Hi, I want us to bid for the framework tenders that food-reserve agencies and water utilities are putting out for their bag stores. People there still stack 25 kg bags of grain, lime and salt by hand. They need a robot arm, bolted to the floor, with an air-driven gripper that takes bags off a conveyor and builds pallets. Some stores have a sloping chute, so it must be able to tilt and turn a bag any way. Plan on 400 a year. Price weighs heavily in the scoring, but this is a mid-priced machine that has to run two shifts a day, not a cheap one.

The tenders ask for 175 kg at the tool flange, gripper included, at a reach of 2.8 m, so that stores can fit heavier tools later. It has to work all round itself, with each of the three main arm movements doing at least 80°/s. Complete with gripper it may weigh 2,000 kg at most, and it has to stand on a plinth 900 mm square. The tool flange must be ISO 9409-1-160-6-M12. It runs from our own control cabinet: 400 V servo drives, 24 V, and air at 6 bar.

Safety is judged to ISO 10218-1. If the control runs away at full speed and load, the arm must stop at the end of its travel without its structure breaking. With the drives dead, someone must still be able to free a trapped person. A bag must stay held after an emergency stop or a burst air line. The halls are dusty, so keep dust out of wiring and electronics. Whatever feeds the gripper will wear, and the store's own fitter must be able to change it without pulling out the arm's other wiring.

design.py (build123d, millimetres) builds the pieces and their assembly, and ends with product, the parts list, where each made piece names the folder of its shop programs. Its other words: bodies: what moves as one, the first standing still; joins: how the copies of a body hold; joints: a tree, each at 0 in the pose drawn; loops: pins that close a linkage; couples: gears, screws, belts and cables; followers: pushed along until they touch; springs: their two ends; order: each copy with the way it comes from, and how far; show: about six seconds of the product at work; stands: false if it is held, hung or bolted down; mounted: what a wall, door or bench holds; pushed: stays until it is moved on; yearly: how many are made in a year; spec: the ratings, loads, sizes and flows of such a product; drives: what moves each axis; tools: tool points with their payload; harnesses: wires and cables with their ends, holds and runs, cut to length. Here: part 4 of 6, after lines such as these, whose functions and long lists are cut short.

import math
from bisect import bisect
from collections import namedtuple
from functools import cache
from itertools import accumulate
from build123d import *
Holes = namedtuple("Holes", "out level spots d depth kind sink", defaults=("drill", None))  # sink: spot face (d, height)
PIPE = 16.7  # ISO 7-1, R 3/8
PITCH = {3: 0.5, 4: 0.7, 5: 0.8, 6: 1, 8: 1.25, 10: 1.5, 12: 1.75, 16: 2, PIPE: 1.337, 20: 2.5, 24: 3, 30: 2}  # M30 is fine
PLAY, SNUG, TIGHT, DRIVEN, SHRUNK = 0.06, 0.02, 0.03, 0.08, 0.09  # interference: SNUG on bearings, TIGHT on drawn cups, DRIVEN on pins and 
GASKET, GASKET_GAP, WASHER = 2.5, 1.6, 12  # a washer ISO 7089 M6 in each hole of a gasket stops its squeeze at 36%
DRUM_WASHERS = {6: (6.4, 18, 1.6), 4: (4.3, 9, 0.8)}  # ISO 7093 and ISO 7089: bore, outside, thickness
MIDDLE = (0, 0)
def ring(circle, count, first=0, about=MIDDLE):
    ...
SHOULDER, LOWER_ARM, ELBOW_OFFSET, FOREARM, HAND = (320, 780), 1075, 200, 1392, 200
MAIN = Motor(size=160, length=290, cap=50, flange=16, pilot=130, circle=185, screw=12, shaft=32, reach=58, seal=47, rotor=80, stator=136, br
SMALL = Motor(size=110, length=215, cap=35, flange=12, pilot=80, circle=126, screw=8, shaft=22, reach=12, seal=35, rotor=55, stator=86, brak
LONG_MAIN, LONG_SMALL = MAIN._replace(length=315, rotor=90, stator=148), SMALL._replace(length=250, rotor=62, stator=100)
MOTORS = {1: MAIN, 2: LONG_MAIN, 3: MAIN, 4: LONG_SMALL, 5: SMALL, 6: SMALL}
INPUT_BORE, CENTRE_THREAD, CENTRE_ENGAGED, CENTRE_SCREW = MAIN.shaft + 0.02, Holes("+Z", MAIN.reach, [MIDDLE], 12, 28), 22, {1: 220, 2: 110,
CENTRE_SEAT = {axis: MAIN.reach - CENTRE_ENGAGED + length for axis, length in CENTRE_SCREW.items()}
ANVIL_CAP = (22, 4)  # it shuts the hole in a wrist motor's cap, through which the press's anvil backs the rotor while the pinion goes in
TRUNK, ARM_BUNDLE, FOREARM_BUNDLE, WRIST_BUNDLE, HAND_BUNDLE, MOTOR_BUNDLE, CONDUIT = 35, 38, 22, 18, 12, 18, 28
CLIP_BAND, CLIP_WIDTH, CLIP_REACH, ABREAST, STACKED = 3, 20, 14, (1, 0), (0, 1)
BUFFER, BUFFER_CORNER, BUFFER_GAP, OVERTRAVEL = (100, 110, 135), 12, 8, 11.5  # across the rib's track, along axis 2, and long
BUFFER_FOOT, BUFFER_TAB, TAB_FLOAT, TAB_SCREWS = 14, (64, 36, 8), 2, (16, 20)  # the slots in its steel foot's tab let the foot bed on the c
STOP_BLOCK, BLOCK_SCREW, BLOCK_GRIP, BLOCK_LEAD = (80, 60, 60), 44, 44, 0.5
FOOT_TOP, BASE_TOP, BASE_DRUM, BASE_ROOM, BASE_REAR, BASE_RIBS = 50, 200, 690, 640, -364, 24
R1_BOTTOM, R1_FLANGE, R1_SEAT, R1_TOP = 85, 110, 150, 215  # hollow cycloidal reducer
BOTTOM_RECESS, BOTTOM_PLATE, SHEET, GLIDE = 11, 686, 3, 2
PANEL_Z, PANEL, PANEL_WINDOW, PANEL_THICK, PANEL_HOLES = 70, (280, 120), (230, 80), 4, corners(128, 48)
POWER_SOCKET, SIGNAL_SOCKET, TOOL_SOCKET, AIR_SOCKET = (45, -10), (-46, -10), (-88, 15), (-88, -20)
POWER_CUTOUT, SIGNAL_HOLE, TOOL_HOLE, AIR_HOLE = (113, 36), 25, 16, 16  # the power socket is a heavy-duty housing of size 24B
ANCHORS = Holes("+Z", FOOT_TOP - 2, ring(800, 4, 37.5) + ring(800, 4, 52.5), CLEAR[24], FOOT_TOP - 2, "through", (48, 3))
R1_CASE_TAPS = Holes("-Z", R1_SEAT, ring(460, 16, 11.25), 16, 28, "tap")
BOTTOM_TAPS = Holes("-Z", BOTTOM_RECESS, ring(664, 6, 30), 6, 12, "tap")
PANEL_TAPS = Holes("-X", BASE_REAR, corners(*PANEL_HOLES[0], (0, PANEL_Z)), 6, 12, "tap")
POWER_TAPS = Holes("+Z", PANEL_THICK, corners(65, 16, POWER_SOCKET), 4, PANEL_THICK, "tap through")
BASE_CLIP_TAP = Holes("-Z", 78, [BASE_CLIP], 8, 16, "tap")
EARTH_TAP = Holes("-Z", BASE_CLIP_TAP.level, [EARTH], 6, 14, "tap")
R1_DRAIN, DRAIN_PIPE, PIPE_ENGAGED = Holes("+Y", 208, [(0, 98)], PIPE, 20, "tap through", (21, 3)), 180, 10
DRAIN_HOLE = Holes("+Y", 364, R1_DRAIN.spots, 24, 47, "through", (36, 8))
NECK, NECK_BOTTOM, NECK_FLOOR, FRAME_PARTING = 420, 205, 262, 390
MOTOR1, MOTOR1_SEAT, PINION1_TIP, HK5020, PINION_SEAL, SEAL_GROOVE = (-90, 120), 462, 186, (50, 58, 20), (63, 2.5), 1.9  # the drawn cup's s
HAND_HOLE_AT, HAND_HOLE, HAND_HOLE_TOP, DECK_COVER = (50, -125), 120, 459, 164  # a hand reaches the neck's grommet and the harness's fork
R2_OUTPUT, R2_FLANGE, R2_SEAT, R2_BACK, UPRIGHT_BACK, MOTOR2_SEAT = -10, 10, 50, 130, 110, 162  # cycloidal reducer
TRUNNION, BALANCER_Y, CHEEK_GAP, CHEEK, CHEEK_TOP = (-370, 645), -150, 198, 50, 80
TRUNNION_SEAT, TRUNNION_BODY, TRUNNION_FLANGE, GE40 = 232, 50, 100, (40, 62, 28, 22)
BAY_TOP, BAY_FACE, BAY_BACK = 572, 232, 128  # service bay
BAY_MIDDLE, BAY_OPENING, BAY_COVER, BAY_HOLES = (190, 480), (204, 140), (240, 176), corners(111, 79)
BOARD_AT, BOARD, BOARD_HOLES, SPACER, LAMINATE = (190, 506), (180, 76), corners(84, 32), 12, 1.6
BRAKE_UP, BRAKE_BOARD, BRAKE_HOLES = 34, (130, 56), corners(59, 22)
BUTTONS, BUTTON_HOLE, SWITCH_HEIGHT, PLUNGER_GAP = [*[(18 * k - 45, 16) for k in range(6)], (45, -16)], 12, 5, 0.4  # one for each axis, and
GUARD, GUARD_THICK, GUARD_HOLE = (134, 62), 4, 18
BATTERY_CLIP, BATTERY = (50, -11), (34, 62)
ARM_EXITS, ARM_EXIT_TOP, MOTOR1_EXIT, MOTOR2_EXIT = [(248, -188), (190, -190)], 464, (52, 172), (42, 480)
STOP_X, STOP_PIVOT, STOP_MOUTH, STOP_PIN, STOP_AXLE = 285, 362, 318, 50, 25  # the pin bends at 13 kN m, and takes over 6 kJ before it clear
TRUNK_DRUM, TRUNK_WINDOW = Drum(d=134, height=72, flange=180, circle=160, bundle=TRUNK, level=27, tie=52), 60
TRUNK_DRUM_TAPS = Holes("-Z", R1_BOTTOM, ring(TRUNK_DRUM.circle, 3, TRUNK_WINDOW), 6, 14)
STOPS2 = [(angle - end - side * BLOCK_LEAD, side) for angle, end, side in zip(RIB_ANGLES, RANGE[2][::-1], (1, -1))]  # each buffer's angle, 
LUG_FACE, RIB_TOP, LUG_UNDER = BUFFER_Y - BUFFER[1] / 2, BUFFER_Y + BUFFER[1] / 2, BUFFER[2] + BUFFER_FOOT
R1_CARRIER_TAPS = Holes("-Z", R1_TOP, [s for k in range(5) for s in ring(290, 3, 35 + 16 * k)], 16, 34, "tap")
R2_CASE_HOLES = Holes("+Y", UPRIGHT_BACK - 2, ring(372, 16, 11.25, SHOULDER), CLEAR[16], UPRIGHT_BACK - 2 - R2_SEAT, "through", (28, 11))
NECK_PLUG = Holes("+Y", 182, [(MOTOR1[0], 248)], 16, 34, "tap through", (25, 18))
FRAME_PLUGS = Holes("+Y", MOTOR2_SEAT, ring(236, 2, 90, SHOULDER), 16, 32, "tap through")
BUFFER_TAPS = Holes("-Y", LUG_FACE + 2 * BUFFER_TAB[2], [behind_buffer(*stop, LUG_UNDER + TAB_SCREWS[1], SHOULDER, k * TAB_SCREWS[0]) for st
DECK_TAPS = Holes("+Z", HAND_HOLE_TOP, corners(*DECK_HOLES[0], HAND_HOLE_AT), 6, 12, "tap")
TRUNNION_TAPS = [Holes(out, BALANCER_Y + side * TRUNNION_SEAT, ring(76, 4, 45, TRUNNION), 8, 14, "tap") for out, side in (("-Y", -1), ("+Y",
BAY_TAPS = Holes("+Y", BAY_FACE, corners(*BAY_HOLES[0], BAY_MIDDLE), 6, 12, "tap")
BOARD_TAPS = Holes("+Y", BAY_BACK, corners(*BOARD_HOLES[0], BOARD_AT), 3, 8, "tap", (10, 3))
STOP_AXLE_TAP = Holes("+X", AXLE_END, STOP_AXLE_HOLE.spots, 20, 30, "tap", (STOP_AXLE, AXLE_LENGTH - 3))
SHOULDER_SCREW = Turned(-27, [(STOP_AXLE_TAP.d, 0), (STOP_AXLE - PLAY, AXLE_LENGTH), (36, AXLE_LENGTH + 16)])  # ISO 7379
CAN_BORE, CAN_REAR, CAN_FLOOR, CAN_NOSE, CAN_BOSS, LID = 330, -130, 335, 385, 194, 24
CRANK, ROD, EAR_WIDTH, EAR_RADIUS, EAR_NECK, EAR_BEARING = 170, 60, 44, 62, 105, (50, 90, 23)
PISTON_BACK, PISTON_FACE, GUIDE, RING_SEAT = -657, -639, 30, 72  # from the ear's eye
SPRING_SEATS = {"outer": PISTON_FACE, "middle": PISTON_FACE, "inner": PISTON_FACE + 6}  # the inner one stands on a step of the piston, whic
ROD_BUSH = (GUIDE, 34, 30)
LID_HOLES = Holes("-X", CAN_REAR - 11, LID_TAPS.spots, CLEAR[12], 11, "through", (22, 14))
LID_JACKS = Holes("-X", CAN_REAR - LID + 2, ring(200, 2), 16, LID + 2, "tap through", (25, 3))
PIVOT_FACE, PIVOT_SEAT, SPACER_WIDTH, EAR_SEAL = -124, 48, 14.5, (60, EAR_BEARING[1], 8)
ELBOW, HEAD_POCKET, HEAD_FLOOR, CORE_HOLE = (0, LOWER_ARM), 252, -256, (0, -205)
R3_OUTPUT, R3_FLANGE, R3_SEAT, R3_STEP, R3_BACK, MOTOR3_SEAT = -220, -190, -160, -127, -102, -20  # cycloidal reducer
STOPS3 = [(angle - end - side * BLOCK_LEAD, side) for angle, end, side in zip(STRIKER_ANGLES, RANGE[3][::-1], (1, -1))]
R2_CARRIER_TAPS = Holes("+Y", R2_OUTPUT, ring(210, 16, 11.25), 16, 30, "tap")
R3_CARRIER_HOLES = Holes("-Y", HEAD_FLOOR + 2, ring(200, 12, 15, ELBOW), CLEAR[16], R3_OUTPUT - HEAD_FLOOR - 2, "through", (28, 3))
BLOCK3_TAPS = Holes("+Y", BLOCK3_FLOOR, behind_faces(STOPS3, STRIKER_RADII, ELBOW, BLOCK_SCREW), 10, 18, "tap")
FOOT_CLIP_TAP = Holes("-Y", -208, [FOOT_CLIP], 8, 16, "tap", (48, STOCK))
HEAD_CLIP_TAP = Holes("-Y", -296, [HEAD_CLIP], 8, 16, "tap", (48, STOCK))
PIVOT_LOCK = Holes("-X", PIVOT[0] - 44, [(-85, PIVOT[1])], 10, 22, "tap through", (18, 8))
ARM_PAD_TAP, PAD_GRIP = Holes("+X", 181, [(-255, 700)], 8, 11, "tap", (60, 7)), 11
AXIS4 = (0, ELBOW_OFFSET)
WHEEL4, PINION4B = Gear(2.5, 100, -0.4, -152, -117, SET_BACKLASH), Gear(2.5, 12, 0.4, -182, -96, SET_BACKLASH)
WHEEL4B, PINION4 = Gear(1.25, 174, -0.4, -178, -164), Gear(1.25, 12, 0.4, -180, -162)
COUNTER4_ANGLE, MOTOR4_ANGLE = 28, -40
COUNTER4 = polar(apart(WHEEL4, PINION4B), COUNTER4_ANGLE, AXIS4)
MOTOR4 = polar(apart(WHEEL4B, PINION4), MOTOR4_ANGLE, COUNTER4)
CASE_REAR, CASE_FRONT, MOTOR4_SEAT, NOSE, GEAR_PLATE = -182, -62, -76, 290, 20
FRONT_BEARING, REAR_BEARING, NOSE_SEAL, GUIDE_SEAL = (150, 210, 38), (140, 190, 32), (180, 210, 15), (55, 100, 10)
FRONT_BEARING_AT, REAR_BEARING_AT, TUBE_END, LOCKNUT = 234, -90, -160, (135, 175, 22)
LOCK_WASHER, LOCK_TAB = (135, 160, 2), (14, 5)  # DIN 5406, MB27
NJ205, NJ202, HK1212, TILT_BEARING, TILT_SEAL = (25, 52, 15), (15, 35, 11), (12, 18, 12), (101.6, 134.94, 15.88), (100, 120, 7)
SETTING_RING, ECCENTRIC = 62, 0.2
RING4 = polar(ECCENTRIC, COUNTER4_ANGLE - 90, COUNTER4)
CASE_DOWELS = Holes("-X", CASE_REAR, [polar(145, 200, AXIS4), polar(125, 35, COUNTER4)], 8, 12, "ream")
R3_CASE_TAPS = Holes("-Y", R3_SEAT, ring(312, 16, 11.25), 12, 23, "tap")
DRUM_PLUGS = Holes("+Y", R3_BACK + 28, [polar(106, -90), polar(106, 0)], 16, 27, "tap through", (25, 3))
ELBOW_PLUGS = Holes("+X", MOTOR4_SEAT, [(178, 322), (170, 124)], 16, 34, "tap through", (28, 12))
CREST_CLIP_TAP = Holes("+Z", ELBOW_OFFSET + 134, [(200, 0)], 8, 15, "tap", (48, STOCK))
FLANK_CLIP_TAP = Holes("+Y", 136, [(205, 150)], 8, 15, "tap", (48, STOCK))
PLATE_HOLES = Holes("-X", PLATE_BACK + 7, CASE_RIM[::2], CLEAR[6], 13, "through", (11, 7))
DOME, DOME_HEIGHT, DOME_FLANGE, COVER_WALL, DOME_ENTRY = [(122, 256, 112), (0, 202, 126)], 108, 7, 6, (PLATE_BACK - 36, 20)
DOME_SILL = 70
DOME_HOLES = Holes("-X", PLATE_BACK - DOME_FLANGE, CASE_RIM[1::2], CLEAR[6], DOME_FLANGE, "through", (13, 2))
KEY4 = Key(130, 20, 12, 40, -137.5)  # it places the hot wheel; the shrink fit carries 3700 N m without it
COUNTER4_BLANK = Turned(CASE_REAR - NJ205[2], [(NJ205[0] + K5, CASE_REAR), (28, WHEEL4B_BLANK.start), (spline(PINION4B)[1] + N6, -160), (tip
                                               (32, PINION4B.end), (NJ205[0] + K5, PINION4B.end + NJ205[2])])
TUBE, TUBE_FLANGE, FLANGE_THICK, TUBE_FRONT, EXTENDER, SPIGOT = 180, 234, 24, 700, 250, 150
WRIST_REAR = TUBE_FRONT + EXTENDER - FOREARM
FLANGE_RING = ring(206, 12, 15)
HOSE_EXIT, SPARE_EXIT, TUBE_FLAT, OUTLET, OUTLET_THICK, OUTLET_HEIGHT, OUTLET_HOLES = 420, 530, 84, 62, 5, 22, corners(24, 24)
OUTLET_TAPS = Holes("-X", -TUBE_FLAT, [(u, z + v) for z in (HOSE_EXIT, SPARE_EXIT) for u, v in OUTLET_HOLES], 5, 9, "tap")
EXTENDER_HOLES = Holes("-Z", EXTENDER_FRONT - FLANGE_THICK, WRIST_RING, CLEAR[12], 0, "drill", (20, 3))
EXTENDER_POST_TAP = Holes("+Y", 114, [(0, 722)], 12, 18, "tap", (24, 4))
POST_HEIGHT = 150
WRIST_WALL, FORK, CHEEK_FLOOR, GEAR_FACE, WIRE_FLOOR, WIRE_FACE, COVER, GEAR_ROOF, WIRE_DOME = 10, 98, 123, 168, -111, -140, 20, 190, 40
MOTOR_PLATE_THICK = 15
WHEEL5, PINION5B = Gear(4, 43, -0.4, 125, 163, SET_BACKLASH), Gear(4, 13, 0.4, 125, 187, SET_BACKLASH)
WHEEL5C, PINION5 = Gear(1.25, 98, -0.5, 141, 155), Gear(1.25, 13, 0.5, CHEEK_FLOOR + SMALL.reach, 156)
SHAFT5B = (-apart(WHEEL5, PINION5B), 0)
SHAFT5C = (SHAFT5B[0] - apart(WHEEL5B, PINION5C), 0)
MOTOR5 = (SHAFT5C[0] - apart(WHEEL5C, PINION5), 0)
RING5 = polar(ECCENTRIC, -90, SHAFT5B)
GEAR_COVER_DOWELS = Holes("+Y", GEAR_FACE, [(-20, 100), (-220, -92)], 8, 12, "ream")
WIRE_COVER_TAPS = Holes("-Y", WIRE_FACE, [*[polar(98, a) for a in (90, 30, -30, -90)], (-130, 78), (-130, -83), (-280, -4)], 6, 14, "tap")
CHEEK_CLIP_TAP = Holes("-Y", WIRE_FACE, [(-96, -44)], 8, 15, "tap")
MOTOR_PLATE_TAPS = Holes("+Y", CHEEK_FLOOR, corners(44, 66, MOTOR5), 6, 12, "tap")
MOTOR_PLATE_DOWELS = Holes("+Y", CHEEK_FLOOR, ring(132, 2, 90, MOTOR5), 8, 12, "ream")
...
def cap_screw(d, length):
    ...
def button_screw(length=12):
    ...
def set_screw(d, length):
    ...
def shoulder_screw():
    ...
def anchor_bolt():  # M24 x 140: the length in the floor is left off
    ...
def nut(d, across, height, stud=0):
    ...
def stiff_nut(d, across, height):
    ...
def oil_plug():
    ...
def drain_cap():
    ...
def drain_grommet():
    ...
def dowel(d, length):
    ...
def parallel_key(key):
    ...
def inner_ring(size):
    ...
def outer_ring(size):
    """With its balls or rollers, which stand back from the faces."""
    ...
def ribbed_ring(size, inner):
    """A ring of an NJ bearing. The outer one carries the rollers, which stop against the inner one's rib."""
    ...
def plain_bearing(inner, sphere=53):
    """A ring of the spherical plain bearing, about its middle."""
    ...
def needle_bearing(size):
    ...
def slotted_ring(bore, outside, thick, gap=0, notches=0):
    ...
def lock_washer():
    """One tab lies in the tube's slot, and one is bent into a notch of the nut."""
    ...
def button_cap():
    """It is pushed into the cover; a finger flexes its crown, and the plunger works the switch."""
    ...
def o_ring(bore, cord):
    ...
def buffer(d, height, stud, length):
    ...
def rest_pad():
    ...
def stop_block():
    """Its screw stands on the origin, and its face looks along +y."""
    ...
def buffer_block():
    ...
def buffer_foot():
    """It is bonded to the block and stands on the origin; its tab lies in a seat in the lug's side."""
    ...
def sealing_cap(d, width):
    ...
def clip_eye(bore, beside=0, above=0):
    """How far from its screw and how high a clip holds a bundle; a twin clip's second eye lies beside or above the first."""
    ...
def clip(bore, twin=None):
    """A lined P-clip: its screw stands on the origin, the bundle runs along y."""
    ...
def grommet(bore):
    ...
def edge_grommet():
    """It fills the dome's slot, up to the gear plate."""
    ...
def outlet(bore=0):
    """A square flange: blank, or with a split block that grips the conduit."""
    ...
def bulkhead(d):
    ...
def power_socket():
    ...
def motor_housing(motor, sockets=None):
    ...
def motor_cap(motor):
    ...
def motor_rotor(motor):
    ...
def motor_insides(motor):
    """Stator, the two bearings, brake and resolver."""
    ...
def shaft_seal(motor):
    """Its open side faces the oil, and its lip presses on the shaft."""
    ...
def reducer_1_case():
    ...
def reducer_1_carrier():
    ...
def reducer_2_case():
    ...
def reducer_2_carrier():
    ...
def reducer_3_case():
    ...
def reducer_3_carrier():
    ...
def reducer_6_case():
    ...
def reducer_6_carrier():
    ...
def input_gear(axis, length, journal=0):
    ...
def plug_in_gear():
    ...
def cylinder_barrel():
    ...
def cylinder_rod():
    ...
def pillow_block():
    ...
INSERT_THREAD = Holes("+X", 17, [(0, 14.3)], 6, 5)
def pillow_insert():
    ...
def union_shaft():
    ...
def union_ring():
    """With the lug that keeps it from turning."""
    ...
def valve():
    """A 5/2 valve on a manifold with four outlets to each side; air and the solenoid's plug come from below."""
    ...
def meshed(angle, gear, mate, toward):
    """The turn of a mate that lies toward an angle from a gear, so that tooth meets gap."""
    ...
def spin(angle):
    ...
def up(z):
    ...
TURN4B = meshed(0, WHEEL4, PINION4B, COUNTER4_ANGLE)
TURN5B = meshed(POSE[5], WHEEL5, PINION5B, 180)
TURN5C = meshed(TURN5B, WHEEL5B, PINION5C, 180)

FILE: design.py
# Motor 1 turns its plugs to the left, where the rear buffer doesn't reach them as it bulges
AT_MOTOR = {1: AT_FRAME * seat("-Z", MOTOR1_SEAT, MOTOR1) * spin(-90), 2: AT_FRAME * seat("-Y", MOTOR2_SEAT, SHOULDER) * spin(-90), 3: AT_ELBOW * seat("-Y", MOTOR3_SEAT) * spin(180),
            4: AT_ELBOW * seat("-X", MOTOR4_SEAT, MOTOR4), 5: AT_WRIST * seat("+Y", CHEEK_FLOOR, MOTOR5) * spin(180), 6: AT_HAND * seat("+X", R6_BACK) * spin(180)}
MAINS, SMALLS = [AT_MOTOR[k] for k in (1, 2, 3)], [AT_MOTOR[k] for k in (4, 5, 6)]
AT_TUBE = AT_ELBOW * seat("+X", 0, AXIS4)
AT_COUNTER4 = AT_ELBOW * seat("+X", 0, COUNTER4) * spin(TURN4B)
AT_SHAFT5B, AT_SHAFT5C = AT_WRIST * seat("+Y", 0, SHAFT5B) * spin(TURN5B), AT_WRIST * seat("+Y", 0, SHAFT5C) * spin(TURN5C)
AT_PANEL = seat("-X", BASE_REAR - GASKET_GAP, (0, PANEL_Z)) * spin(180)
AT_COVER = AT_FRAME * seat("+Y", BAY_FACE + GASKET_GAP, BAY_MIDDLE) * spin(180)
AT_BOARD = AT_FRAME * seat("+Y", BAY_BACK + SPACER, BOARD_AT) * spin(180)
AT_BRAKES = AT_COVER * Pos(0, BRAKE_UP, -SPACER - LAMINATE)
AT_BATTERY_CLIP = AT_COVER * seat("-Z", 0, BATTERY_CLIP) * spin(90)
AT_BATTERY = AT_BATTERY_CLIP * seat("+Y", -BATTERY[1] / 2, clip_eye(BATTERY[0]))
AT_VALVE = AT_TOOL * seat("-Y", -COLUMN / 2 - VALVE_PLATE_THICK, VALVE_AT)
AT_POST, AT_HOSE_ARM = AT_TUBE * seats(EXTENDER_POST_TAP)[0] * spin(202), AT_HAND * up(HOSE_PAD.level)
CLIPS = {"base": seats(BASE_CLIP_TAP)[0] * spin(-80), "foot": AT_ARM * seats(FOOT_CLIP_TAP)[0] * spin(180), "head": AT_ARM * seats(HEAD_CLIP_TAP)[0] * spin(145),
         "crest": AT_ELBOW * seats(CREST_CLIP_TAP)[0], "flank": AT_ELBOW * seats(FLANK_CLIP_TAP)[0], "post": AT_POST * up(POST_HEIGHT),
         "guide": AT_HOSE_ARM * seats(GUIDE_TAP)[0] * spin(90), "cheek": AT_WRIST * seats(CHEEK_CLIP_TAP)[0] * spin(-92),
         **{f"hook {k}": AT_TOOL * seat("+Y", HOOK_THICK / 2 - HOOK_Y, (side * x, z)) * spin(-90) for k, side in ((1, 1), (4, -1)) for x, z in AIR_CLIP_TAP.spots}}
AT_TRUNK_DRUM, AT_WRIST_DRUM = AT_FRAME * spin(TRUNK_WINDOW) * seat("-Z", R1_BOTTOM), AT_HAND * seat("-Y", -PIN_FACE) * spin(WRIST_WINDOW)
GROMMETS = {"neck": AT_FRAME * up(NECK_FLOOR), "bay top": AT_FRAME * seat("+Z", BAY_TOP, MOTOR1_EXIT),
            "bay side": AT_FRAME * seat("+Y", BAY_FACE, MOTOR2_EXIT), "dome": AT_ELBOW * seat("-Z", DOME_SILL, DOME_ENTRY), "wrist": AT_WRIST * seat("-X", WRIST_REAR + 8),
            **{f"deck {k}": AT_FRAME * seat("+Z", ARM_EXIT_TOP, at) for k, at in enumerate(ARM_EXITS, 1)}}
AT_OUTLET, AT_SPARE = (AT_TUBE * seat("-X", -TUBE_FLAT, (0, z)) for z in (HOSE_EXIT, SPARE_EXIT))
AT_HAND_HOLE, AT_GUARD = AT_FRAME * seat("+Z", HAND_HOLE_TOP, HAND_HOLE_AT), AT_COVER * Pos(0, BRAKE_UP, SHEET)
AT_BUFFERS = [AT_FRAME * buffer_place(*stop, LUG_UNDER) for stop in STOPS2]
AT_ELBOW_BLOCKS = [AT_ARM * at * spin(-angle - 90 * side - 90) for at, (angle, side) in zip(seats(BLOCK3_TAPS), STOPS3)]
AT_RINGS = ([AT_ELBOW * seat("+X", x, RING4) * spin(COUNTER4_ANGLE + 90) for x in (PINION4B.end, COUNTER4_BLANK.start)]
            + [AT_WRIST * seat("+Y", y, RING5) * spin(-90) for y in (SHAFT5B_BLANK.start, GEAR_ROOF)])
AT_NJ205 = [at * Pos(ECCENTRIC, 0) * face for at, face in zip(AT_RINGS, (seat("+Z"), seat("-Z", NJ205[2]), seat("-Z", NJ205[2]), seat("+Z")))]  # ribs toward the pinion
GASKET_WASHERS = [on * at for on, taps in ((Location(), BOTTOM_TAPS), (Location(), PANEL_TAPS), (AT_FRAME, BAY_TAPS), (AT_WRIST, WIRE_COVER_TAPS), (AT_HAND, TILT_COVER_TAPS), (AT_FRAME, DECK_TAPS))
                  for at in seats(taps)]
SQUEEZED = up((GASKET_GAP - GASKET) / 2)
BOTH = [seat("+Y"), seat("-Y")]
SIDES = [AT_TOOL, AT_TOOL * spin(180)]
ROD_PIN = (CLAW_AXIS[0] + LEVER_PIN[0], CLAW_AXIS[1] + LEVER_PIN[1])
CYLINDER_LEAN = Rot(0, math.degrees(math.atan2(HOOK_PIN[0] - ROD_PIN[0], HOOK_PIN[1] - ROD_PIN[1])), 0)
AT_BARRELS, AT_RODS = ([side * Pos(pin[0], y, pin[1]) * CYLINDER_LEAN for side in SIDES for y in (-HOOK_Y, HOOK_Y)] for pin in (HOOK_PIN, ROD_PIN))
AT_BLOCKS = [side * Pos(CLAW_AXIS[0], y, CLAW_AXIS[1]) for side in SIDES for y in (-BLOCK_Y, BLOCK_Y)]
AT_BEAMS = [side * Pos(0, BEAM_Y, BEAM_TOP - BEAM[1] / 2) for side in SIDES]


def copies(piece, places, on=Location()):
    return [on * place * piece for place in places]


if __name__ == "__main__":
    assembly = Compound(children=[
        Location() * make_base(),  # Base-1
        *copies(anchor_bolt(), seats(ANCHORS)),  # Anchor bolt
        Location() * reducer_1_case(),  # Reducer 1 case-1
        *copies(cap_screw(16, 65), seats(R1_CASE_TAPS, R1_SEAT - R1_FLANGE)),  # Reducer 1 case screw
        seats(R1_DRAIN, -PIPE_ENGAGED)[0] * tube(12, PIPE, DRAIN_PIPE),  # Drain pipe-1
        seats(DRAIN_HOLE)[0] * drain_grommet(),  # Drain grommet-1
        seats(R1_DRAIN, DRAIN_PIPE - PIPE_ENGAGED)[0] * drain_cap(),  # Drain cap-1
        seats(EARTH_TAP, 1)[0] * cap_screw(6, 12),  # Earth screw-1
        *copies(tube(6.4, WASHER, GASKET_GAP), GASKET_WASHERS),  # Gasket washer
        up(BOTTOM_RECESS - GASKET_GAP) * SQUEEZED * make_bottom_gasket(),  # Bottom gasket-1
        up(BOTTOM_RECESS - GASKET_GAP - GLIDE) * make_glide_disc(),  # Glide disc-1
        up(BOTTOM_RECESS - GASKET_GAP - GLIDE - SHEET) * make_bottom_plate(),  # Bottom plate-1
        *copies(button_screw(16), seats(BOTTOM_TAPS, GASKET_GAP + GLIDE + SHEET)),  # Bottom screw
        AT_PANEL * up(-GASKET_GAP) * SQUEEZED * make_connector_gasket(),  # Connector gasket-1
        AT_PANEL * make_connector_plate(),  # Connector plate-1
        *copies(button_screw(), seats(PANEL_TAPS, GASKET_GAP + PANEL_THICK)),  # Connector plate screw
        AT_PANEL * Pos(*POWER_SOCKET, PANEL_THICK) * power_socket(),  # Power socket-1
        *copies(cap_screw(4, 8), seats(POWER_TAPS, 4), AT_PANEL),  # Power socket screw
        AT_PANEL * Pos(*SIGNAL_SOCKET, PANEL_THICK) * bulkhead(SIGNAL_HOLE),  # Signal socket-1
        AT_PANEL * Pos(*TOOL_SOCKET, PANEL_THICK) * bulkhead(TOOL_HOLE),  # Tool socket-1
        AT_PANEL * Pos(*AIR_SOCKET, PANEL_THICK) * bulkhead(AIR_HOLE),  # Air inlet-1
        AT_PANEL * Pos(*SIGNAL_SOCKET, -5) * nut(SIGNAL_HOLE, 30, 5),  # Signal socket nut-1
        *copies(nut(TOOL_HOLE, 20, 5), [Pos(*at, -5) for at in (TOOL_SOCKET, AIR_SOCKET)], AT_PANEL),  # Socket nut

        AT_FRAME * reducer_1_carrier(),  # Reducer 1 carrier-1
        AT_MOTOR[1] * input_gear(1, MOTOR1_SEAT - PINION1_TIP, HK5020[0]),  # Reducer 1 input gear-1
        AT_MOTOR[1] * up(CENTRE_SEAT[1]) * cap_screw(CENTRE_THREAD.d, CENTRE_SCREW[1]),  # Input gear 1 screw-1
        AT_FRAME * Pos(*MOTOR1, R1_TOP + 0.5) * needle_bearing(HK5020),  # Pinion bearing-1
        AT_FRAME * Pos(*MOTOR1, R1_TOP - SEAL_GROOVE / 2) * o_ring(*PINION_SEAL),  # Carrier seal-1
        AT_HAND_HOLE * SQUEEZED * make_deck_gasket(),  # Deck gasket-1
        AT_HAND_HOLE * up(GASKET_GAP) * make_deck_cover(),  # Deck cover-1
        *copies(button_screw(), seats(DECK_TAPS, GASKET_GAP + SHEET), AT_FRAME),  # Deck cover screw
        *copies(cap_screw(16, 160), seats(R1_CARRIER_TAPS, R1_TOP - R1_BOTTOM), AT_FRAME),  # Reducer 1 carrier screw
        AT_FRAME * make_cable_tube(),  # Cable tube-1
        AT_TRUNK_DRUM * make_trunk_drum(),  # Trunk drum-1
        *copies(tube(*DRUM_WASHERS[6]), seats(TRUNK_DRUM_TAPS, TRUNK_DRUM.wall), AT_FRAME),  # Trunk drum washer
        *copies(button_screw(16), seats(TRUNK_DRUM_TAPS, TRUNK_DRUM.wall + DRUM_WASHERS[6][2]), AT_FRAME),  # Trunk drum screw
        AT_FRAME * Pos(STOP_X, 0, STOP_PIVOT) * make_stop_pin(),  # Stop pin-1
        AT_FRAME * seats(STOP_AXLE_TAP)[0] * shoulder_screw(),  # Stop pin screw-1
        AT_FRAME * seat("+Y", 0, SHOULDER) * reducer_2_case(),  # Reducer 2 case-1
        *copies(cap_screw(16, 90), seats(R2_CASE_HOLES), AT_FRAME),  # Reducer 2 case screw
        AT_ARM * seat("+Y") * reducer_2_carrier(),  # Reducer 2 carrier-1
        AT_MOTOR[2] * input_gear(2, 160),  # Reducer 2 input gear-1
        AT_MOTOR[2] * up(CENTRE_SEAT[2]) * cap_screw(CENTRE_THREAD.d, CENTRE_SCREW[2]),  # Input gear 2 screw-1
        *copies(cap_screw(16, 150), seats(R2_CARRIER_TAPS, R2_BACK - 17 - R2_OUTPUT), AT_ARM),  # Reducer 2 carrier screw
        *copies(oil_plug(), seats(FRAME_PLUGS) + seats(NECK_PLUG), AT_FRAME),  # Frame oil plug
        *copies(buffer_block(), AT_BUFFERS),  # Shoulder damper
        *copies(buffer_foot(), AT_BUFFERS),  # Shoulder damper foot

        *copies(cap_screw(8, 20), seats(BUFFER_TAPS, BUFFER_TAB[2]), AT_FRAME),  # Shoulder damper screw
        AT_COVER * up(-GASKET_GAP) * SQUEEZED * make_service_gasket(),  # Service gasket-1
        *copies(button_cap(), [Pos(u, v + BRAKE_UP) for u, v in BUTTONS], AT_COVER),  # Button cap
        AT_COVER * make_service_cover(),  # Service cover-1
        *copies(button_screw(), seats(BAY_TAPS, GASKET_GAP + SHEET), AT_FRAME),  # Service cover screw
        AT_BOARD * make_measurement_board(),  # Measurement board-1
        *copies(nut(3, 5.5, SPACER, 6), seats(BOARD_TAPS), AT_FRAME),  # Board spacer
        *copies(cap_screw(3, 6), seats(BOARD_TAPS, SPACER + LAMINATE), AT_FRAME),  # Board screw
        AT_BRAKES * make_brake_board(),  # Brake board-1
        *copies(nut(3, 5.5, SPACER), [Pos(*at, LAMINATE) for at in BRAKE_HOLES], AT_BRAKES),  # Brake board spacer
        *copies(cap_screw(3, 6), [seat("-Z", 0, at) for at in BRAKE_HOLES], AT_BRAKES),  # Brake board screw
        AT_GUARD * make_button_guard(),  # Button guard-1
        *copies(cap_screw(3, 12), [Pos(*at, GUARD_THICK) for at in BRAKE_HOLES], AT_GUARD),  # Spacer screw
        AT_BATTERY * dowel(*BATTERY),  # Battery-1
        AT_BATTERY_CLIP * clip(BATTERY[0]),  # Battery clip-1
        AT_COVER * Pos(*BATTERY_CLIP, SHEET) * cap_screw(8, 16),  # Battery screw-1
        AT_BATTERY_CLIP * up(CLIP_BAND) * stiff_nut(8, 13, 6.8),  # Battery nut-1

        *copies(motor_housing(MAIN), MAINS[::2]),  # Main motor housing
        *copies(motor_cap(MAIN), MAINS[::2]),  # Main motor cap
        *copies(motor_rotor(MAIN), MAINS[::2]),  # Main motor rotor
        *copies(motor_insides(MAIN)["stator"], MAINS[::2]),  # Main motor stator
        *copies(motor_insides(MAIN)["front bearing"], MAINS[::2]),  # Main motor front bearing
        *copies(motor_insides(MAIN)["rear bearing"], MAINS[::2]),  # Main motor rear bearing
        *copies(motor_insides(MAIN)["brake"], MAINS[::2]),  # Main motor brake
        *copies(motor_insides(MAIN)["resolver"], MAINS[::2]),  # Main motor resolver
        *copies(shaft_seal(MAIN), MAINS[::2]),  # Main motor shaft seal
        AT_MOTOR[2] * motor_housing(LONG_MAIN),  # Shoulder motor housing-1
        AT_MOTOR[2] * motor_cap(LONG_MAIN),  # Shoulder motor cap-1
        AT_MOTOR[2] * motor_rotor(LONG_MAIN),  # Shoulder motor rotor-1
        AT_MOTOR[2] * motor_insides(LONG_MAIN)["stator"],  # Shoulder motor stator-1
        AT_MOTOR[2] * motor_insides(LONG_MAIN)["front bearing"],  # Shoulder motor front bearing-1
        AT_MOTOR[2] * motor_insides(LONG_MAIN)["rear bearing"],  # Shoulder motor rear bearing-1
        AT_MOTOR[2] * motor_insides(LONG_MAIN)["brake"],  # Shoulder motor brake-1
        AT_MOTOR[2] * motor_insides(LONG_MAIN)["resolver"],  # Shoulder motor resolver-1
        AT_MOTOR[2] * shaft_seal(LONG_MAIN),  # Shoulder motor shaft seal-1
        *copies(o_ring(MAIN.pilot + 7, 3), [at * up(-1.2) for at in MAINS]),  # Main motor seal
        *copies(cap_screw(12, 35), [at * seat("-Z", -MAIN.flange, s) for at in MAINS for s in ring(MAIN.circle, 4, 45)]),  # Main motor screw
        AT_MOTOR[4] * motor_housing(LONG_SMALL, "round"),  # Forearm motor housing-1
        AT_MOTOR[4] * motor_cap(LONG_SMALL),  # Forearm motor cap-1
        AT_MOTOR[4] * motor_rotor(LONG_SMALL),  # Forearm motor rotor-1
        AT_MOTOR[4] * motor_insides(LONG_SMALL)["stator"],  # Forearm motor stator-1
        AT_MOTOR[4] * motor_insides(LONG_SMALL)["front bearing"],  # Forearm motor front bearing-1
        AT_MOTOR[4] * motor_insides(LONG_SMALL)["rear bearing"],  # Forearm motor rear bearing-1
        AT_MOTOR[4] * motor_insides(LONG_SMALL)["brake"],  # Forearm motor brake-1
        AT_MOTOR[4] * motor_insides(LONG_SMALL)["resolver"],  # Forearm motor resolver-1
        AT_MOTOR[4] * shaft_seal(LONG_SMALL),  # Forearm motor shaft seal-1
        *copies(motor_housing(SMALL, "headers"), SMALLS[1:]),  # Wrist motor housing
        *copies(motor_cap(SMALL), SMALLS[1:]),  # Small motor cap
        *copies(motor_rotor(SMALL), SMALLS[1:]),  # Small motor rotor
        *copies(motor_insides(SMALL)["stator"], SMALLS[1:]),  # Small motor stator
        *copies(motor_insides(SMALL)["front bearing"], SMALLS[1:]),  # Small motor front bearing
        *copies(motor_insides(SMALL)["rear bearing"], SMALLS[1:]),  # Small motor rear bearing
        *copies(motor_insides(SMALL)["brake"], SMALLS[1:]),  # Small motor brake
        *copies(motor_insides(SMALL)["resolver"], SMALLS[1:]),  # Small motor resolver
        *copies(shaft_seal(SMALL), SMALLS[1:]),  # Small motor shaft seal
        *copies(o_ring(SMALL.pilot + 7, 3), [at * up(-1.2) for at in SMALLS]),  # Small motor seal
        *copies(sealing_cap(*ANVIL_CAP), [AT_MOTOR[k] * seat("-Z", -MOTORS[k].length) for k in (4, 5, 6)]),  # Anvil hole cap
        *copies(cap_screw(8, 25), [at * seat("-Z", -SMALL.flange, s) for at in SMALLS[::2] for s in ring(SMALL.circle, 4, 45)]),  # Small motor screw
        *copies(cap_screw(8, 20), [seat("-Z", -SMALL.flange, s) for s in ring(SMALL.circle, 4, 45)], AT_MOTOR[5]),  # Motor 5 screw

        AT_CAN * make_balancer_housing(),  # Balancer housing-1
        AT_CAN * make_balancer_lid(),  # Balancer lid-1
        *copies(cap_screw(12, 30), seats(LID_HOLES), AT_CAN),  # Lid screw
        *copies(oil_plug(), seats(LID_JACKS), AT_CAN),  # Lid plug
        AT_CAN * seat("+X") * make_guide_rod(),  # Guide rod-1
        AT_CAN * seat("+X") * make_guide_ring(),  # Guide ring-1
        AT_CAN * seat("+X", CAN_NOSE - 7.95) * slotted_ring(64, 74.9, 2.5, 14),  # Guide ring circlip-1
        *copies(plain_bearing(False), [side * up(CAN_BOSS - GE40[2] / 2) for side in BOTH], AT_CAN),  # Trunnion bearing outer
        *copies(plain_bearing(True), [side * up(CAN_BOSS - GE40[2] / 2) for side in BOTH], AT_CAN),  # Trunnion bearing inner
        *copies(make_trunnion(), BOTH, AT_FRAME * Pos(TRUNNION[0], BALANCER_Y, TRUNNION[1])),  # Trunnion
        *copies(cap_screw(8, 20), [at for taps in TRUNNION_TAPS[::-1] for at in seats(taps, 8)], AT_FRAME),  # Trunnion screw
        AT_EAR * seat("+X", SPRING_SEATS["outer"]) * make_outer_spring(),  # Outer spring-1
        AT_EAR * seat("+X", SPRING_SEATS["middle"]) * make_middle_spring(),  # Middle spring-1
        AT_EAR * seat("+X", SPRING_SEATS["inner"]) * make_inner_spring(),  # Inner spring-1
        AT_EAR * seat("+X") * make_piston(),  # Piston-1
        AT_EAR * seat("+X") * make_piston_rod(),  # Piston rod-1
        AT_EAR * seat("+X", PISTON_BACK) * tube(ROD_BUSH[0] + 0.04, ROD_BUSH[1] + PLAY, ROD_BUSH[2]),  # Rod bush-1
        AT_EAR * make_ear(),  # Ear-1
        AT_EAR * seat("+Y", -EAR_BEARING[2] / 2) * outer_ring(EAR_BEARING),  # Ear bearing outer-1
        AT_EAR * seat("+Y", -EAR_BEARING[2] / 2) * inner_ring(EAR_BEARING),  # Ear bearing inner-1
        *copies(tube(*EAR_SEAL), [side * up(12.5) for side in BOTH], AT_EAR),  # Ear seal
        *copies(make_ear_spacer(), BOTH, AT_EAR),  # Ear spacer
        AT_EAR * seat("-Y") * make_pivot_shaft(),  # Pivot shaft-1
        AT_ARM * seats(PIVOT_LOCK, 0.06)[0] * set_screw(10, 20),  # Pivot lock screw-1

        AT_ARM * make_lower_arm(),  # Lower arm-1
        *copies(stop_block(), AT_ELBOW_BLOCKS),  # Elbow damper
        *copies(cap_screw(10, 60), seats(BLOCK3_TAPS, BLOCK_GRIP), AT_ARM),  # Elbow damper screw
        AT_ARM * seats(ARM_PAD_TAP)[0] * rest_pad(),  # Arm buffer-1
        AT_ARM * seats(ARM_PAD_TAP, PAD_GRIP)[0] * cap_screw(8, 20),  # Arm buffer screw-1
        AT_ARM * seat("+Y", 0, ELBOW) * reducer_3_carrier(),  # Reducer 3 carrier-1
        *copies(cap_screw(16, 60), seats(R3_CARRIER_HOLES), AT_ARM),  # Reducer 3 carrier screw

        AT_ELBOW * make_elbow_housing(),  # Elbow housing-1
        AT_ELBOW * seat("+Y") * reducer_3_case(),  # Reducer 3 case-1
        AT_MOTOR[3] * input_gear(3, 195),  # Reducer 3 input gear-1
        AT_MOTOR[3] * up(CENTRE_SEAT[3]) * cap_screw(CENTRE_THREAD.d, CENTRE_SCREW[3]),  # Input gear 3 screw-1
        *copies(cap_screw(12, 50), seats(R3_CASE_TAPS, R3_SEAT - R3_FLANGE), AT_ELBOW),  # Reducer 3 case screw
        *copies(oil_plug(), seats(ELBOW_PLUGS) + seats(DRUM_PLUGS), AT_ELBOW),  # Elbow oil plug
        AT_ELBOW * make_gear_plate(),  # Gear plate-1
        AT_ELBOW * seat("+X", CASE_REAR - HK1212[2], MOTOR4) * needle_bearing(HK1212),  # Needle bearing-1
        *copies(dowel(8, 20), seats(CASE_DOWELS, -12), AT_ELBOW),  # Gear plate dowel
        *copies(cap_screw(6, 25), seats(PLATE_HOLES), AT_ELBOW),  # Gear plate screw
        AT_ELBOW * make_elbow_dome(),  # Elbow dome-1
        *copies(cap_screw(6, 40), seats(DOME_HOLES), AT_ELBOW),  # Dome screw
        AT_TUBE * make_guide_tube(),  # Guide tube-1
        AT_TUBE * up(TUBE_END) * tube(*GUIDE_SEAL),  # Guide tube seal-1
        AT_TUBE * up(NOSE - NOSE_SEAL[2]) * tube(*NOSE_SEAL),  # Nose seal-1
        AT_TUBE * up(FRONT_BEARING_AT) * outer_ring(FRONT_BEARING),  # Front bearing outer-1
        AT_TUBE * up(FRONT_BEARING_AT) * inner_ring(FRONT_BEARING),  # Front bearing inner-1
        AT_TUBE * up(REAR_BEARING_AT) * outer_ring(REAR_BEARING),  # Rear bearing outer-1
        AT_TUBE * up(REAR_BEARING_AT) * inner_ring(REAR_BEARING),  # Rear bearing inner-1
        AT_TUBE * make_forearm_tube(),  # Forearm tube-1
        AT_TUBE * make_wheel_4(),  # Wheel 4-1
        AT_TUBE * parallel_key(KEY4),  # Tube key-1
        AT_TUBE * up(REAR_BEARING_AT - LOCK_WASHER[2]) * lock_washer(),  # Lock washer-1
        AT_TUBE * up(REAR_BEARING_AT - LOCK_WASHER[2] - LOCKNUT[2]) * slotted_ring(*LOCKNUT, notches=4),  # Locknut-1
        AT_COUNTER4 * make_countershaft_4(),  # Countershaft 4-1
        AT_COUNTER4 * make_counter_wheel_4(),  # Counter wheel 4-1
        AT_ELBOW * seat("+X", 0, MOTOR4) * spin(meshed(TURN4B, WHEEL4B, PINION4, MOTOR4_ANGLE)) * make_pinion_4(),  # Pinion 4-1
        *copies(make_setting_ring(), AT_RINGS),  # Setting ring
        *copies(ribbed_ring(NJ205, inner=False), AT_NJ205),  # Bearing NJ205 outer
        *copies(ribbed_ring(NJ205, inner=True), AT_NJ205),  # Bearing NJ205 inner
        *copies(outer_ring(NJ202), [up(SHAFT5C_BLANK.start), up(GEAR_ROOF)], AT_SHAFT5C),  # Bearing NJ202 outer
        *copies(inner_ring(NJ202), [up(SHAFT5C_BLANK.start), up(GEAR_ROOF)], AT_SHAFT5C),  # Bearing NJ202 inner

        AT_TUBE * make_forearm_extender(),  # Forearm extender-1
        *copies(cap_screw(12, 45), [seat("-Z", TUBE_FRONT - FLANGE_THICK, at) for at in FLANGE_RING], AT_TUBE),  # Tube flange screw
        *copies(cap_screw(12, 50), seats(EXTENDER_HOLES), AT_TUBE),  # Wrist screw
        AT_WRIST * make_wrist_housing(),  # Wrist housing-1
        AT_WRIST * seats(WRIST_PIN_HOLE, -WRIST_PIN_HOLE.depth)[0] * dowel(WRIST_PIN_HOLE.d, 24),  # Extender dowel-1
        AT_WRIST * make_gear_cover(),  # Gear cover-1
        *copies(dowel(8, 20), seats(GEAR_COVER_DOWELS, -12) + seats(MOTOR_PLATE_DOWELS, -12), AT_WRIST),  # Wrist dowel
        *copies(cap_screw(6, 20), seats(GEAR_COVER_HOLES), AT_WRIST),  # Gear cover screw
        *copies(oil_plug(), seats(WRIST_PLUGS), AT_WRIST),  # Wrist oil plug
        AT_WRIST * seat("-Y", WIRE_FACE) * SQUEEZED * make_wire_gasket(),  # Wire gasket-1
        AT_WRIST * Pos(0, -GASKET_GAP) * make_wire_cover(),  # Wire cover-1
        *copies(cap_screw(6, 20), seats(WIRE_COVER_HOLES, GASKET_GAP), AT_WRIST),  # Wire cover screw
        AT_MOTOR[5] * make_motor_plate(),  # Motor plate-1
        *copies(cap_screw(6, 25), seats(MOTOR_PLATE_TAPS, MOTOR_PLATE_THICK), AT_WRIST),  # Motor plate screw
        AT_WRIST * seat("+Y", 0, MOTOR5) * spin(meshed(TURN5C, WHEEL5C, PINION5, 180)) * make_pinion_5(),  # Pinion 5-1
        AT_SHAFT5C * make_first_shaft_5(),  # First shaft 5-1
        AT_SHAFT5C * make_first_wheel_5(),  # First wheel 5-1
        AT_SHAFT5B * make_second_shaft_5(),  # Second shaft 5-1
        AT_SHAFT5B * make_second_wheel_5(),  # Second wheel 5-1
        *copies(outer_ring(TILT_BEARING), [side * up(TILT_SHOULDER) for side in BOTH], AT_WRIST),  # Tilt bearing outer
        *copies(inner_ring(TILT_BEARING), [side * up(TILT_SHOULDER) for side in BOTH], AT_WRIST),  # Tilt bearing inner
        *copies(tube(*TILT_SEAL), [side * up(FORK) for side in BOTH], AT_WRIST),  # Tilt seal
        AT_POST * make_hose_post(),  # Hose post-1

        AT_HAND * make_tilting_body(),  # Tilting body-1
        AT_HAND * seat("+Y") * make_wheel_5(),  # Wheel 5-1
        *copies(cap_screw(12, 70), seats(WHEEL5_HOLES), AT_HAND * seat("+Y")),  # Wheel 5 screw
        AT_HAND * seat("+Y", WHEEL5.end) * sealing_cap(*WHEEL5_CAP),  # Wheel 5 cap-1
        AT_HAND * seat("-Y") * make_hollow_pin(),  # Hollow pin-1
        AT_HAND * seat("-Y", -CHEEK_FLOOR) * make_preload_shim(),  # Preload shim-1
        *copies(cap_screw(8, 40), seats(HOLLOW_PIN_HOLES), AT_HAND * seat("-Y")),  # Hollow pin screw
        AT_WRIST_DRUM * make_wrist_drum(),  # Wrist drum-1
        *copies(tube(*DRUM_WASHERS[4]), seats(WRIST_DRUM_TAPS, WRIST_DRUM.wall), AT_HAND * seat("-Y")),  # Wrist drum washer
        *copies(cap_screw(4, 10), seats(WRIST_DRUM_TAPS, WRIST_DRUM.wall + DRUM_WASHERS[4][2]), AT_HAND * seat("-Y")),  # Wrist drum screw
        AT_HAND * seat("-X", TILT_REAR) * SQUEEZED * make_tilt_gasket(),  # Tilt gasket-1
        AT_HAND * seat("-X", TILT_REAR - GASKET_GAP) * make_tilt_cover(),  # Tilt cover-1
        *copies(button_screw(), seats(TILT_COVER_TAPS, GASKET_GAP + SHEET), AT_HAND),  # Tilt cover screw
        *copies(buffer(25, 12, 6, 8), [seats(taps)[0] for taps in DAMPER5_TAPS], AT_HAND),  # Wrist damper
        AT_HAND * seat("+X") * reducer_6_case(),  # Reducer 6 case-1
        *copies(cap_screw(8, 25), seats(R6_CASE_TAPS, R6_FLANGE - TILT_FRONT), AT_HAND),  # Reducer 6 case screw
        AT_FLANGE * reducer_6_carrier(),  # Reducer 6 carrier-1

        AT_MOTOR[6] * plug_in_gear(),  # Reducer 6 input gear-1
        AT_FLANGE * make_tool_flange(),  # Tool flange-1
        *copies(cap_screw(10, 25), seats(R6_CARRIER_HOLES), AT_FLANGE),  # Tool flange screw

        AT_FLANGE * seats(TOOL_DOWEL, -10)[0] * dowel(12, 24),  # Tool dowel-1
        AT_TOOL * make_top_plate(),  # Top plate-1
        *copies(cap_screw(12, 50), seats(TOOL_TAPS, -TOP_PLATE.start), AT_FLANGE),  # Tool screw
        AT_TOOL * union_shaft(),  # Union shaft-1
        AT_UNION * union_ring(),  # Union ring-1
        *copies(cap_screw(12, 220), seats(HEAD_TAPS, UNION_SEAT - UNION_END), AT_TOOL),  # Union screw
        AT_TOOL * make_column_head(),  # Column head-1
        AT_TOOL * up(SPINE_TOP + FOOT_THICK) * make_column(),  # Column-1
        AT_TOOL * up(SPINE_TOP) * make_column_foot(),  # Column foot-1
        AT_TOOL * up(SPINE_TOP - SPINE[1] / 2) * spin(90) * make_spine(),  # Spine-1
        *copies(make_cross_beam(), AT_BEAMS),  # Cross beam
        *copies(make_beam_cap(), [at * spin(a) * seat("+X", BEAM_LENGTH / 2) for at in AT_BEAMS for a in (0, 180)]),  # Beam cap
        *copies(make_hook(), [side * seat("-Y", y + HOOK_THICK / 2) for side in SIDES for y in (-HOOK_Y, HOOK_Y)]),  # Hook
        AT_HOSE_ARM * make_hose_arm(),  # Hose arm-1
        *copies(cap_screw(8, 25), [Pos(*at, PLATE) for at in HOSE_ARM_HOLES], AT_HOSE_ARM),  # Hose arm screw
        AT_VALVE * up(-VALVE_PLATE_THICK) * make_valve_plate(),  # Valve plate-1
        AT_VALVE * valve(),  # Valve-1
        *copies(cap_screw(6, 50), [Pos(*at, VALVE[2]) for at in VALVE_TAPS.spots], AT_VALVE),  # Valve screw
        *copies(pillow_block(), AT_BLOCKS),  # Pillow block
        *copies(pillow_insert(), [at * seat("+Y") for at in AT_BLOCKS]),  # Pillow block insert
        *copies(set_screw(6, 6), [at * seat("+Y") * seats(INSERT_THREAD, 1.5)[0] for at in AT_BLOCKS]),  # Pillow block set screw
        *copies(make_beam_sleeve(), [beam * at for beam in AT_BEAMS for at in seats(BEAM_HOLES, -BEAM[1])]),  # Beam sleeve
        *copies(cap_screw(10, 150), [beam * at for beam in AT_BEAMS for at in seats(BEAM_HOLES)]),  # Pillow block screw
        *copies(stiff_nut(10, 16, 8.4), [beam * at * Rot(180, 0, 0) for beam in AT_BEAMS for at in seats(BEAM_HOLES, -BEAM[1] - BLOCK_FOOT)]),  # Pillow block nut
        *copies(make_claw_shaft(), [side * seat("+Y", 0, CLAW_AXIS) for side in SIDES]),  # Claw shaft
        *copies(make_lever(), [side * seat("-Y", y + PLATE / 2, CLAW_AXIS) for side in SIDES for y in (-HOOK_Y, HOOK_Y)]),  # Lever
        *copies(make_finger(), [side * seat("-Y", y + PLATE / 2, CLAW_AXIS) for side in SIDES for y in FINGERS]),  # Finger
        *copies(cylinder_barrel(), AT_BARRELS),  # Cylinder barrel
        *copies(cylinder_rod(), AT_RODS),  # Cylinder rod
        *copies(make_clevis_pin(), [at * seat("+Y" if k % 2 == 0 else "-Y") for k, at in enumerate(AT_BARRELS + AT_RODS)]),  # Clevis pin
        *copies(slotted_ring(9, 18.5, 1.1, 7.6), [at * seat("+Y" if k % 2 == 0 else "-Y") * up(CLEVIS / 2 + 0.22) * spin(180) for k, at in enumerate(AT_BARRELS + AT_RODS)]),  # Clevis clip

        CLIPS["base"] * clip(TRUNK),  # Trunk clip-1
        CLIPS["cheek"] * clip(HAND_BUNDLE),  # Wrist clip-1
        CLIPS["foot"] * clip(ARM_BUNDLE, ABREAST),  # Foot clip-1
        *copies(clip(ARM_BUNDLE, STACKED), [CLIPS[name] for name in ("head", "crest", "flank")]),  # Arm clip
        *copies(clip(CONDUIT), [CLIPS["post"], CLIPS["guide"]]),  # Hose clip
        *copies(clip(AIR_BUNDLE), [CLIPS["hook 1"], CLIPS["hook 4"]]),  # Air line clip
        *copies(cap_screw(8, 16), [at * up(CLIP_BAND) for at in CLIPS.values()]),  # Clip screw
        GROMMETS["neck"] * grommet(TRUNK),  # Neck grommet-1
        *copies(grommet(ARM_BUNDLE), [GROMMETS["deck 1"], GROMMETS["deck 2"]]),  # Deck grommet
        *copies(grommet(MOTOR_BUNDLE), [GROMMETS["bay top"], GROMMETS["bay side"]]),  # Motor grommet
        GROMMETS["wrist"] * grommet(WRIST_BUNDLE),  # Wrist grommet-1
        GROMMETS["dome"] * edge_grommet(),  # Dome grommet-1
        AT_OUTLET * outlet(CONDUIT),  # Hose grommet-1
        AT_SPARE * outlet(),  # Blanking plug-1
        *copies(cap_screw(5, 12), seats(OUTLET_TAPS, OUTLET_THICK), AT_TUBE),  # Outlet screw
        AT_FRAME * make_frame(),  # Frame-1
    ])


# ---- The product
def point(place, *at):
    return [round(v, 3) for v in (place * Pos(*(at or (0, 0, 0)))).position]


def way(place, *along):
    return [round(v, 6) for v in ((place * Pos(*(along or (0, 0, 1)))).position - place.position).normalized()]


def one(*names):
    return [f"{name}-1" for name in names]


def each(name, last, first=1):
    return [f"{name}-{k}" for k in range(first, (len(last.spots) if isinstance(last, Holes) else last) + 1)]


def thread(male, d, start, end, pitch=None, at=MIDDLE):
    return {"male": male, "d": d, "pitch": pitch or PITCH[d], "from": [*at, start], "to": [*at, end]}


def tapped(holes):
    return [thread(False, holes.d, holes.level, holes.level - WAY[holes.out].Z * holes.depth, at=at) for at in holes.spots]


def made(material, finish, *names):
    return {name: {"folder": name.lower().replace(" ", "_"), "material": material, "finish": finish} for name in names}


def bought(what, *names, **more):
    return {name: {"bought": what, **more} for name in names}


def unit(what, grams, **more):
    return {name: {"bought": what, "grams": mass, "material": "steel", "finish": "steel", **more} for name, mass in grams.items()}


def bearing(what, name, grams):
    return unit(what, {f"{name} outer": round(0.65 * grams), f"{name} inner": round(0.35 * grams)})


ORANGE, BLACK, BLUE = "#e0501e paint", "#16181b paint", "#12305c paint"
RUBBER = {"material": "rubber NBR", "finish": "black rubber"}
FKM = {**RUBBER, "material": "rubber FKM"}
MOTOR_PARTS = ("cap", "stator", "front bearing", "rear bearing", "brake", "resolver", "shaft seal")
MAIN_MOTOR = "AC servo motor 400 V 6 kW, 30 N m and 20 A at stall, 70 N m peak, 4000 rpm, with resolver, thermistor, 24 V brake and FKM lip seal"
SMALL_MOTOR = "AC servo motor 400 V 2.2 kW, 10 N m and 6.3 A at stall, 25 N m peak, 3600 rpm, with resolver, thermistor, 24 V brake and FKM lip seal"
SHOULDER_MOTOR, FOREARM_MOTOR = (f"{what}, long stack, {size.length} long" for what, size in ((MAIN_MOTOR, LONG_MAIN), (SMALL_MOTOR, LONG_SMALL)))
SHOULDER_BUFFER = "polyurethane buffer {} x {} x {}, 95 Shore A, 5000 J at 40% squeeze, on a bonded steel foot for 2 x M8".format(*BUFFER)
AIR_CYLINDER = "air cylinder ISO 15552, 40 x 100, with clevises, push-in banjo fittings and, on its upper port, a non-return valve with vent button, piloted from the lower port"
RATIO = {1: 185, 2: 265, 3: 265, 6: 105}
pieces = {
    **made("ductile iron", ORANGE, "Base", "Frame", "Balancer housing", "Balancer lid", "Ear", "Lower arm", "Elbow housing", "Forearm tube", "Forearm extender", "Wrist housing", "Tilting body"),
    **made("aluminium A356", ORANGE, "Gear plate", "Elbow dome", "Gear cover", "Wire cover"),
    **made("case-hardening steel 16MnCr5", "steel", "Wheel 4", "Counter wheel 4", "Countershaft 4", "Pinion 4", "Wheel 5", "Second wheel 5", "Second shaft 5", "First wheel 5", "First shaft 5", "Pinion 5"),
    **made("steel C45", "steel", "Guide rod", "Piston", "Ear spacer", "Hollow pin", "Setting ring", "Preload shim"), **made("hardened shaft steel", "steel", "Piston rod"),
    **made("steel C45", "zinc steel", "Tool flange", "Clevis pin"),
    **made("alloy steel 42CrMo4", ORANGE, "Trunnion", "Stop pin"),
    **made("alloy steel 42CrMo4", "blackened steel", "Pivot shaft"),
    **made("spring steel", "blackened steel", "Outer spring", "Inner spring"),
    **made("acetal (POM)", "black plastic", "Cable tube", "Guide ring", "Glide disc", "Trunk drum", "Wrist drum"),
    **made("mild steel S235", "steel", "Motor plate", "Guide tube"),
    **made("mild steel S235", ORANGE, "Bottom plate", "Connector plate", "Service cover", "Tilt cover", "Deck cover", "Button guard"),
    **made("mild steel S235", BLACK, "Top plate", "Column", "Column head", "Column foot", "Spine", "Cross beam", "Beam cap", "Beam sleeve", "Hook", "Hose arm", "Valve plate", "Hose post"),
    **made("structural steel S355", BLUE, "Claw shaft", "Lever", "Finger"),
    **made("spring steel", "blackened steel", "Middle spring"),
    **made("foam", "black rubber", "Bottom gasket", "Connector gasket", "Service gasket", "Wire gasket", "Tilt gasket", "Deck gasket"),  # closed-cell NBR
    **made("FR4", "green", "Measurement board", "Brake board"),
    **unit(MAIN_MOTOR, {"Main motor housing": 5200, "Main motor cap": 1200}, finish=ORANGE, material="aluminium"),
    **unit(MAIN_MOTOR, {"Main motor stator": 9800, "Main motor rotor": 6200, "Main motor front bearing": 220, "Main motor rear bearing": 220, "Main motor brake": 3000, "Main motor resolver": 250}),
    **unit(SHOULDER_MOTOR, {"Shoulder motor housing": 4700, "Shoulder motor cap": 1200}, finish=ORANGE, material="aluminium"),
    **unit(SHOULDER_MOTOR, {"Shoulder motor stator": 13200, "Shoulder motor rotor": 8800, "Shoulder motor front bearing": 220, "Shoulder motor rear bearing": 220, "Shoulder motor brake": 3000, "Shoulder motor resolver": 250}),
    **unit(FOREARM_MOTOR, {"Forearm motor housing": 2000, "Forearm motor cap": 400}, finish=ORANGE, material="aluminium"),
    **unit(FOREARM_MOTOR, {"Forearm motor stator": 4700, "Forearm motor rotor": 3100, "Forearm motor front bearing": 110, "Forearm motor rear bearing": 110, "Forearm motor brake": 900, "Forearm motor resolver": 250}),
    **unit(SMALL_MOTOR, {"Wrist motor housing": 2200, "Small motor cap": 400}, finish=ORANGE, material="aluminium"),
    **unit(SMALL_MOTOR, {"Small motor stator": 2400, "Small motor rotor": 1900, "Small motor front bearing": 110, "Small motor rear bearing": 110, "Small motor brake": 900, "Small motor resolver": 250}),
    **unit(MAIN_MOTOR, {"Main motor shaft seal": 12}, **FKM), **unit(SMALL_MOTOR, {"Small motor shaft seal": 8}, **FKM),
    **unit(SHOULDER_MOTOR, {"Shoulder motor shaft seal": 12}, **FKM), **unit(FOREARM_MOTOR, {"Forearm motor shaft seal": 8}, **FKM),
    **unit("hollow cycloidal reducer 185:1, 4900 N m running, 12250 N m at most, with main bearings and seal", {"Reducer 1 case": 32000, "Reducer 1 carrier": 90000, "Reducer 1 input gear": 2000}),
    **unit("cycloidal reducer 265:1, 7000 N m running, 17500 N m at most, with main bearings and seal", {"Reducer 2 case": 34000, "Reducer 2 carrier": 55000, "Reducer 2 input gear": 1200}),
    **unit("cycloidal reducer 265:1, 4900 N m running, 12250 N m at most, with main bearings and seal", {"Reducer 3 case": 22000, "Reducer 3 carrier": 36500, "Reducer 3 input gear": 1100}),
    **unit("cycloidal reducer 105:1, 650 N m running, 1600 N m at most, filled for life, with main bearings, seal and motor flange", {"Reducer 6 case": 5400, "Reducer 6 carrier": 4300, "Reducer 6 input gear": 130}),
    **bearing("tapered roller bearing 32930, 150 x 210 x 38", "Front bearing", 3900), **bearing("tapered roller bearing 32928, 140 x 190 x 32", "Rear bearing", 2500),
    **bearing("tapered roller bearing LL420549/LL420510, 101.6 x 134.94 x 15.88", "Tilt bearing", 560), **bearing("spherical roller bearing 22210, 50 x 90 x 23", "Ear bearing", 630),
    **bearing("spherical plain bearing GE40-UK-2RS, 40 x 62 x 28, PTFE-lined and sealed", "Trunnion bearing", 300),
    **unit("wrapped bush ISO 3547, 30 x 34 x 30, PTFE-lined", {"Rod bush": 46}), **unit("drawn-cup needle bearing HK5020, 50 x 58 x 20", {"Pinion bearing": 70}),
    **bearing("cylindrical roller bearing NJ205 C3, 25 x 52 x 15", "Bearing NJ205", 140),
    **bearing("cylindrical roller bearing NJ202 C3, 15 x 35 x 11", "Bearing NJ202", 50), **unit("drawn-cup needle bearing HK1212, 12 x 18 x 12", {"Needle bearing": 9}),
    **unit("pillow block bearing UCP205, with set screws", {"Pillow block": 620, "Pillow block insert": 170}, finish=BLACK),
    **unit(AIR_CYLINDER, {"Cylinder barrel": 1020}, finish="aluminium", material="aluminium"),
    **unit(AIR_CYLINDER, {"Cylinder rod": 600}),
    **unit("5/2 double-solenoid air valve 24 V 2 W on a manifold, with a non-return valve at its inlet", {"Valve": 900}, finish="aluminium", material="aluminium"),
    **unit("rotary union for robot tools, 130 across, one air way and four slip rings 24 V 2 A, shaft for 2000 N m", {"Union shaft": 5200, "Union ring": 2400}, finish=BLACK),
    **unit("lithium battery pack 3.6 V 17 Ah with protection and lead", {"Battery": 110}, finish="blue plastic", material="plastic"),
    **unit("heavy-duty panel socket 24B, modular: 12 pins 690 V 40 A, 18 pins 500 V 16 A, leading earth contact on its frame", {"Power socket": 420}, finish="aluminium", material="aluminium"),
    **unit("M23 panel socket, 6 pins", {"Signal socket": 70}, threads=[thread(True, SIGNAL_HOLE, 0, -16, 1.5)]),
    **unit("M12 panel socket, 4 pins", {"Tool socket": 30}, threads=[thread(True, TOOL_HOLE, 0, -16, 1.5)]),
    **unit("push-in bulkhead fitting for 8 mm hose", {"Air inlet": 30}, threads=[thread(True, AIR_HOLE, 0, -16, 1.5)]),
    **unit("panel nut M25 x 1.5", {"Signal socket nut": 11}, threads=[thread(False, SIGNAL_HOLE, 0, 5, 1.5)]),
    **unit("panel nut M16 x 1.5", {"Socket nut": 6}, threads=[thread(False, TOOL_HOLE, 0, 5, 1.5)]),
    **unit("locknut KM27, M135 x 2", {"Locknut": 1550}, threads=[thread(False, LOCKNUT[0], 0, LOCKNUT[2], 2)]),
    **unit("hexagon spacer M3 x 12, male-female", {"Board spacer": 2}, threads=[thread(True, 3, 0, -6), thread(False, 3, SPACER, 3)]),
    **unit("hexagon spacer M3 x 12, tapped through", {"Brake board spacer": 2}, threads=[thread(False, 3, SPACER, 0)]),
    **unit("floor anchor screw M24, grade 8.8, with captive washer", {"Anchor bolt": 350}, finish="blackened steel", threads=[thread(True, 24, -20, -ANCHORS.level)]),
    **unit("oil plug M16 with bonded seal", {"Frame oil plug": 28, "Elbow oil plug": 28, "Wrist oil plug": 28, "Lid plug": 28}, threads=[thread(True, 16, 0, -12)]),
    **unit(f"pipe nipple EN 10241, R 3/8 x {DRAIN_PIPE}", {"Drain pipe": 150}, finish="zinc steel", threads=[thread(True, PIPE, 12, 0), thread(True, PIPE, DRAIN_PIPE - 12, DRAIN_PIPE)]),
    **unit("hexagon cap EN 10241, Rp 3/8", {"Drain cap": 45}, finish="zinc steel", threads=[thread(False, PIPE, -PIPE_ENGAGED, 4)]),
    **bought("push-in pipe grommet 24 x 16", "Drain grommet", **RUBBER),
    **unit("parallel key DIN 6885 A 20 x 12 x 40", {"Tube key": 67}),
    **unit("lock washer MB27", {"Lock washer": 110}), **unit("shoulder screw ISO 7379, 25 x 100, M20", {"Stop pin screw": 560}, threads=[thread(True, STOP_AXLE_TAP.d, 0, SHOULDER_SCREW.start)]),
    **unit("circlip DIN 472, 72 x 2.5", {"Guide ring circlip": 20}, flexible=True, material="spring steel"),
    **unit("lined P-clip DIN 3016, 34", {"Battery clip": 45}, finish="zinc steel"), **unit(f"lined P-clip DIN 3016, {TRUNK}", {"Trunk clip": 44}, finish="zinc steel"),
    **unit(f"lined twin P-clip, 2 x {ARM_BUNDLE} abreast", {"Foot clip": 90}, finish="blackened steel"), **unit(f"lined twin P-clip, 2 x {ARM_BUNDLE} stacked", {"Arm clip": 85}, finish="blackened steel"),
    **unit(f"lined P-clip DIN 3016, {CONDUIT}", {"Hose clip": 38}, finish="zinc steel"),
    **unit(f"lined P-clip DIN 3016, {HAND_BUNDLE}", {"Wrist clip": 22}, finish="zinc steel"), **unit(f"lined P-clip DIN 3016, {AIR_BUNDLE}", {"Air line clip": 28}, finish="zinc steel"),
    **unit(SHOULDER_BUFFER, {"Shoulder damper": 1750}, material="polyurethane", finish=ORANGE), **unit(SHOULDER_BUFFER, {"Shoulder damper foot": 1320}, finish=ORANGE),
    **bought("polyurethane buffer block 80 x 60 x 60, 95 Shore A, with a steel bush for M10", "Elbow damper", material="polyurethane", finish=ORANGE, grams=350),
    **bought("rubber buffer 25 x 12 with M6 stud", "Wrist damper", threads=[thread(True, 6, 0, -8)], **RUBBER),
    **bought("square rubber buffer 46 x 24, with a steel bush for M8", "Arm buffer", **RUBBER), **bought("rubber-coated sealing cap 100 x 10", "Wheel 5 cap", **RUBBER),
    **bought("rubber-coated sealing cap 22 x 4", "Anvil hole cap", **RUBBER),
    **bought("lip seal 180 x 210 x 15", "Nose seal", **RUBBER), **bought("lip seal 55 x 100 x 10", "Guide tube seal", **RUBBER), **bought("lip seal 60 x 90 x 8", "Ear seal", **RUBBER),
    **bought("lip seal 100 x 120 x 7", "Tilt seal", **RUBBER), **bought("sealing cap with plunger for a push button, hole 12", "Button cap", **RUBBER),
    **bought(f"ORING {MAIN.pilot + 7}x3", "Main motor seal"), **bought(f"ORING {SMALL.pilot + 7}x3", "Small motor seal"), **bought(f"ORING {PINION_SEAL[0]}x{PINION_SEAL[1]}", "Carrier seal"),
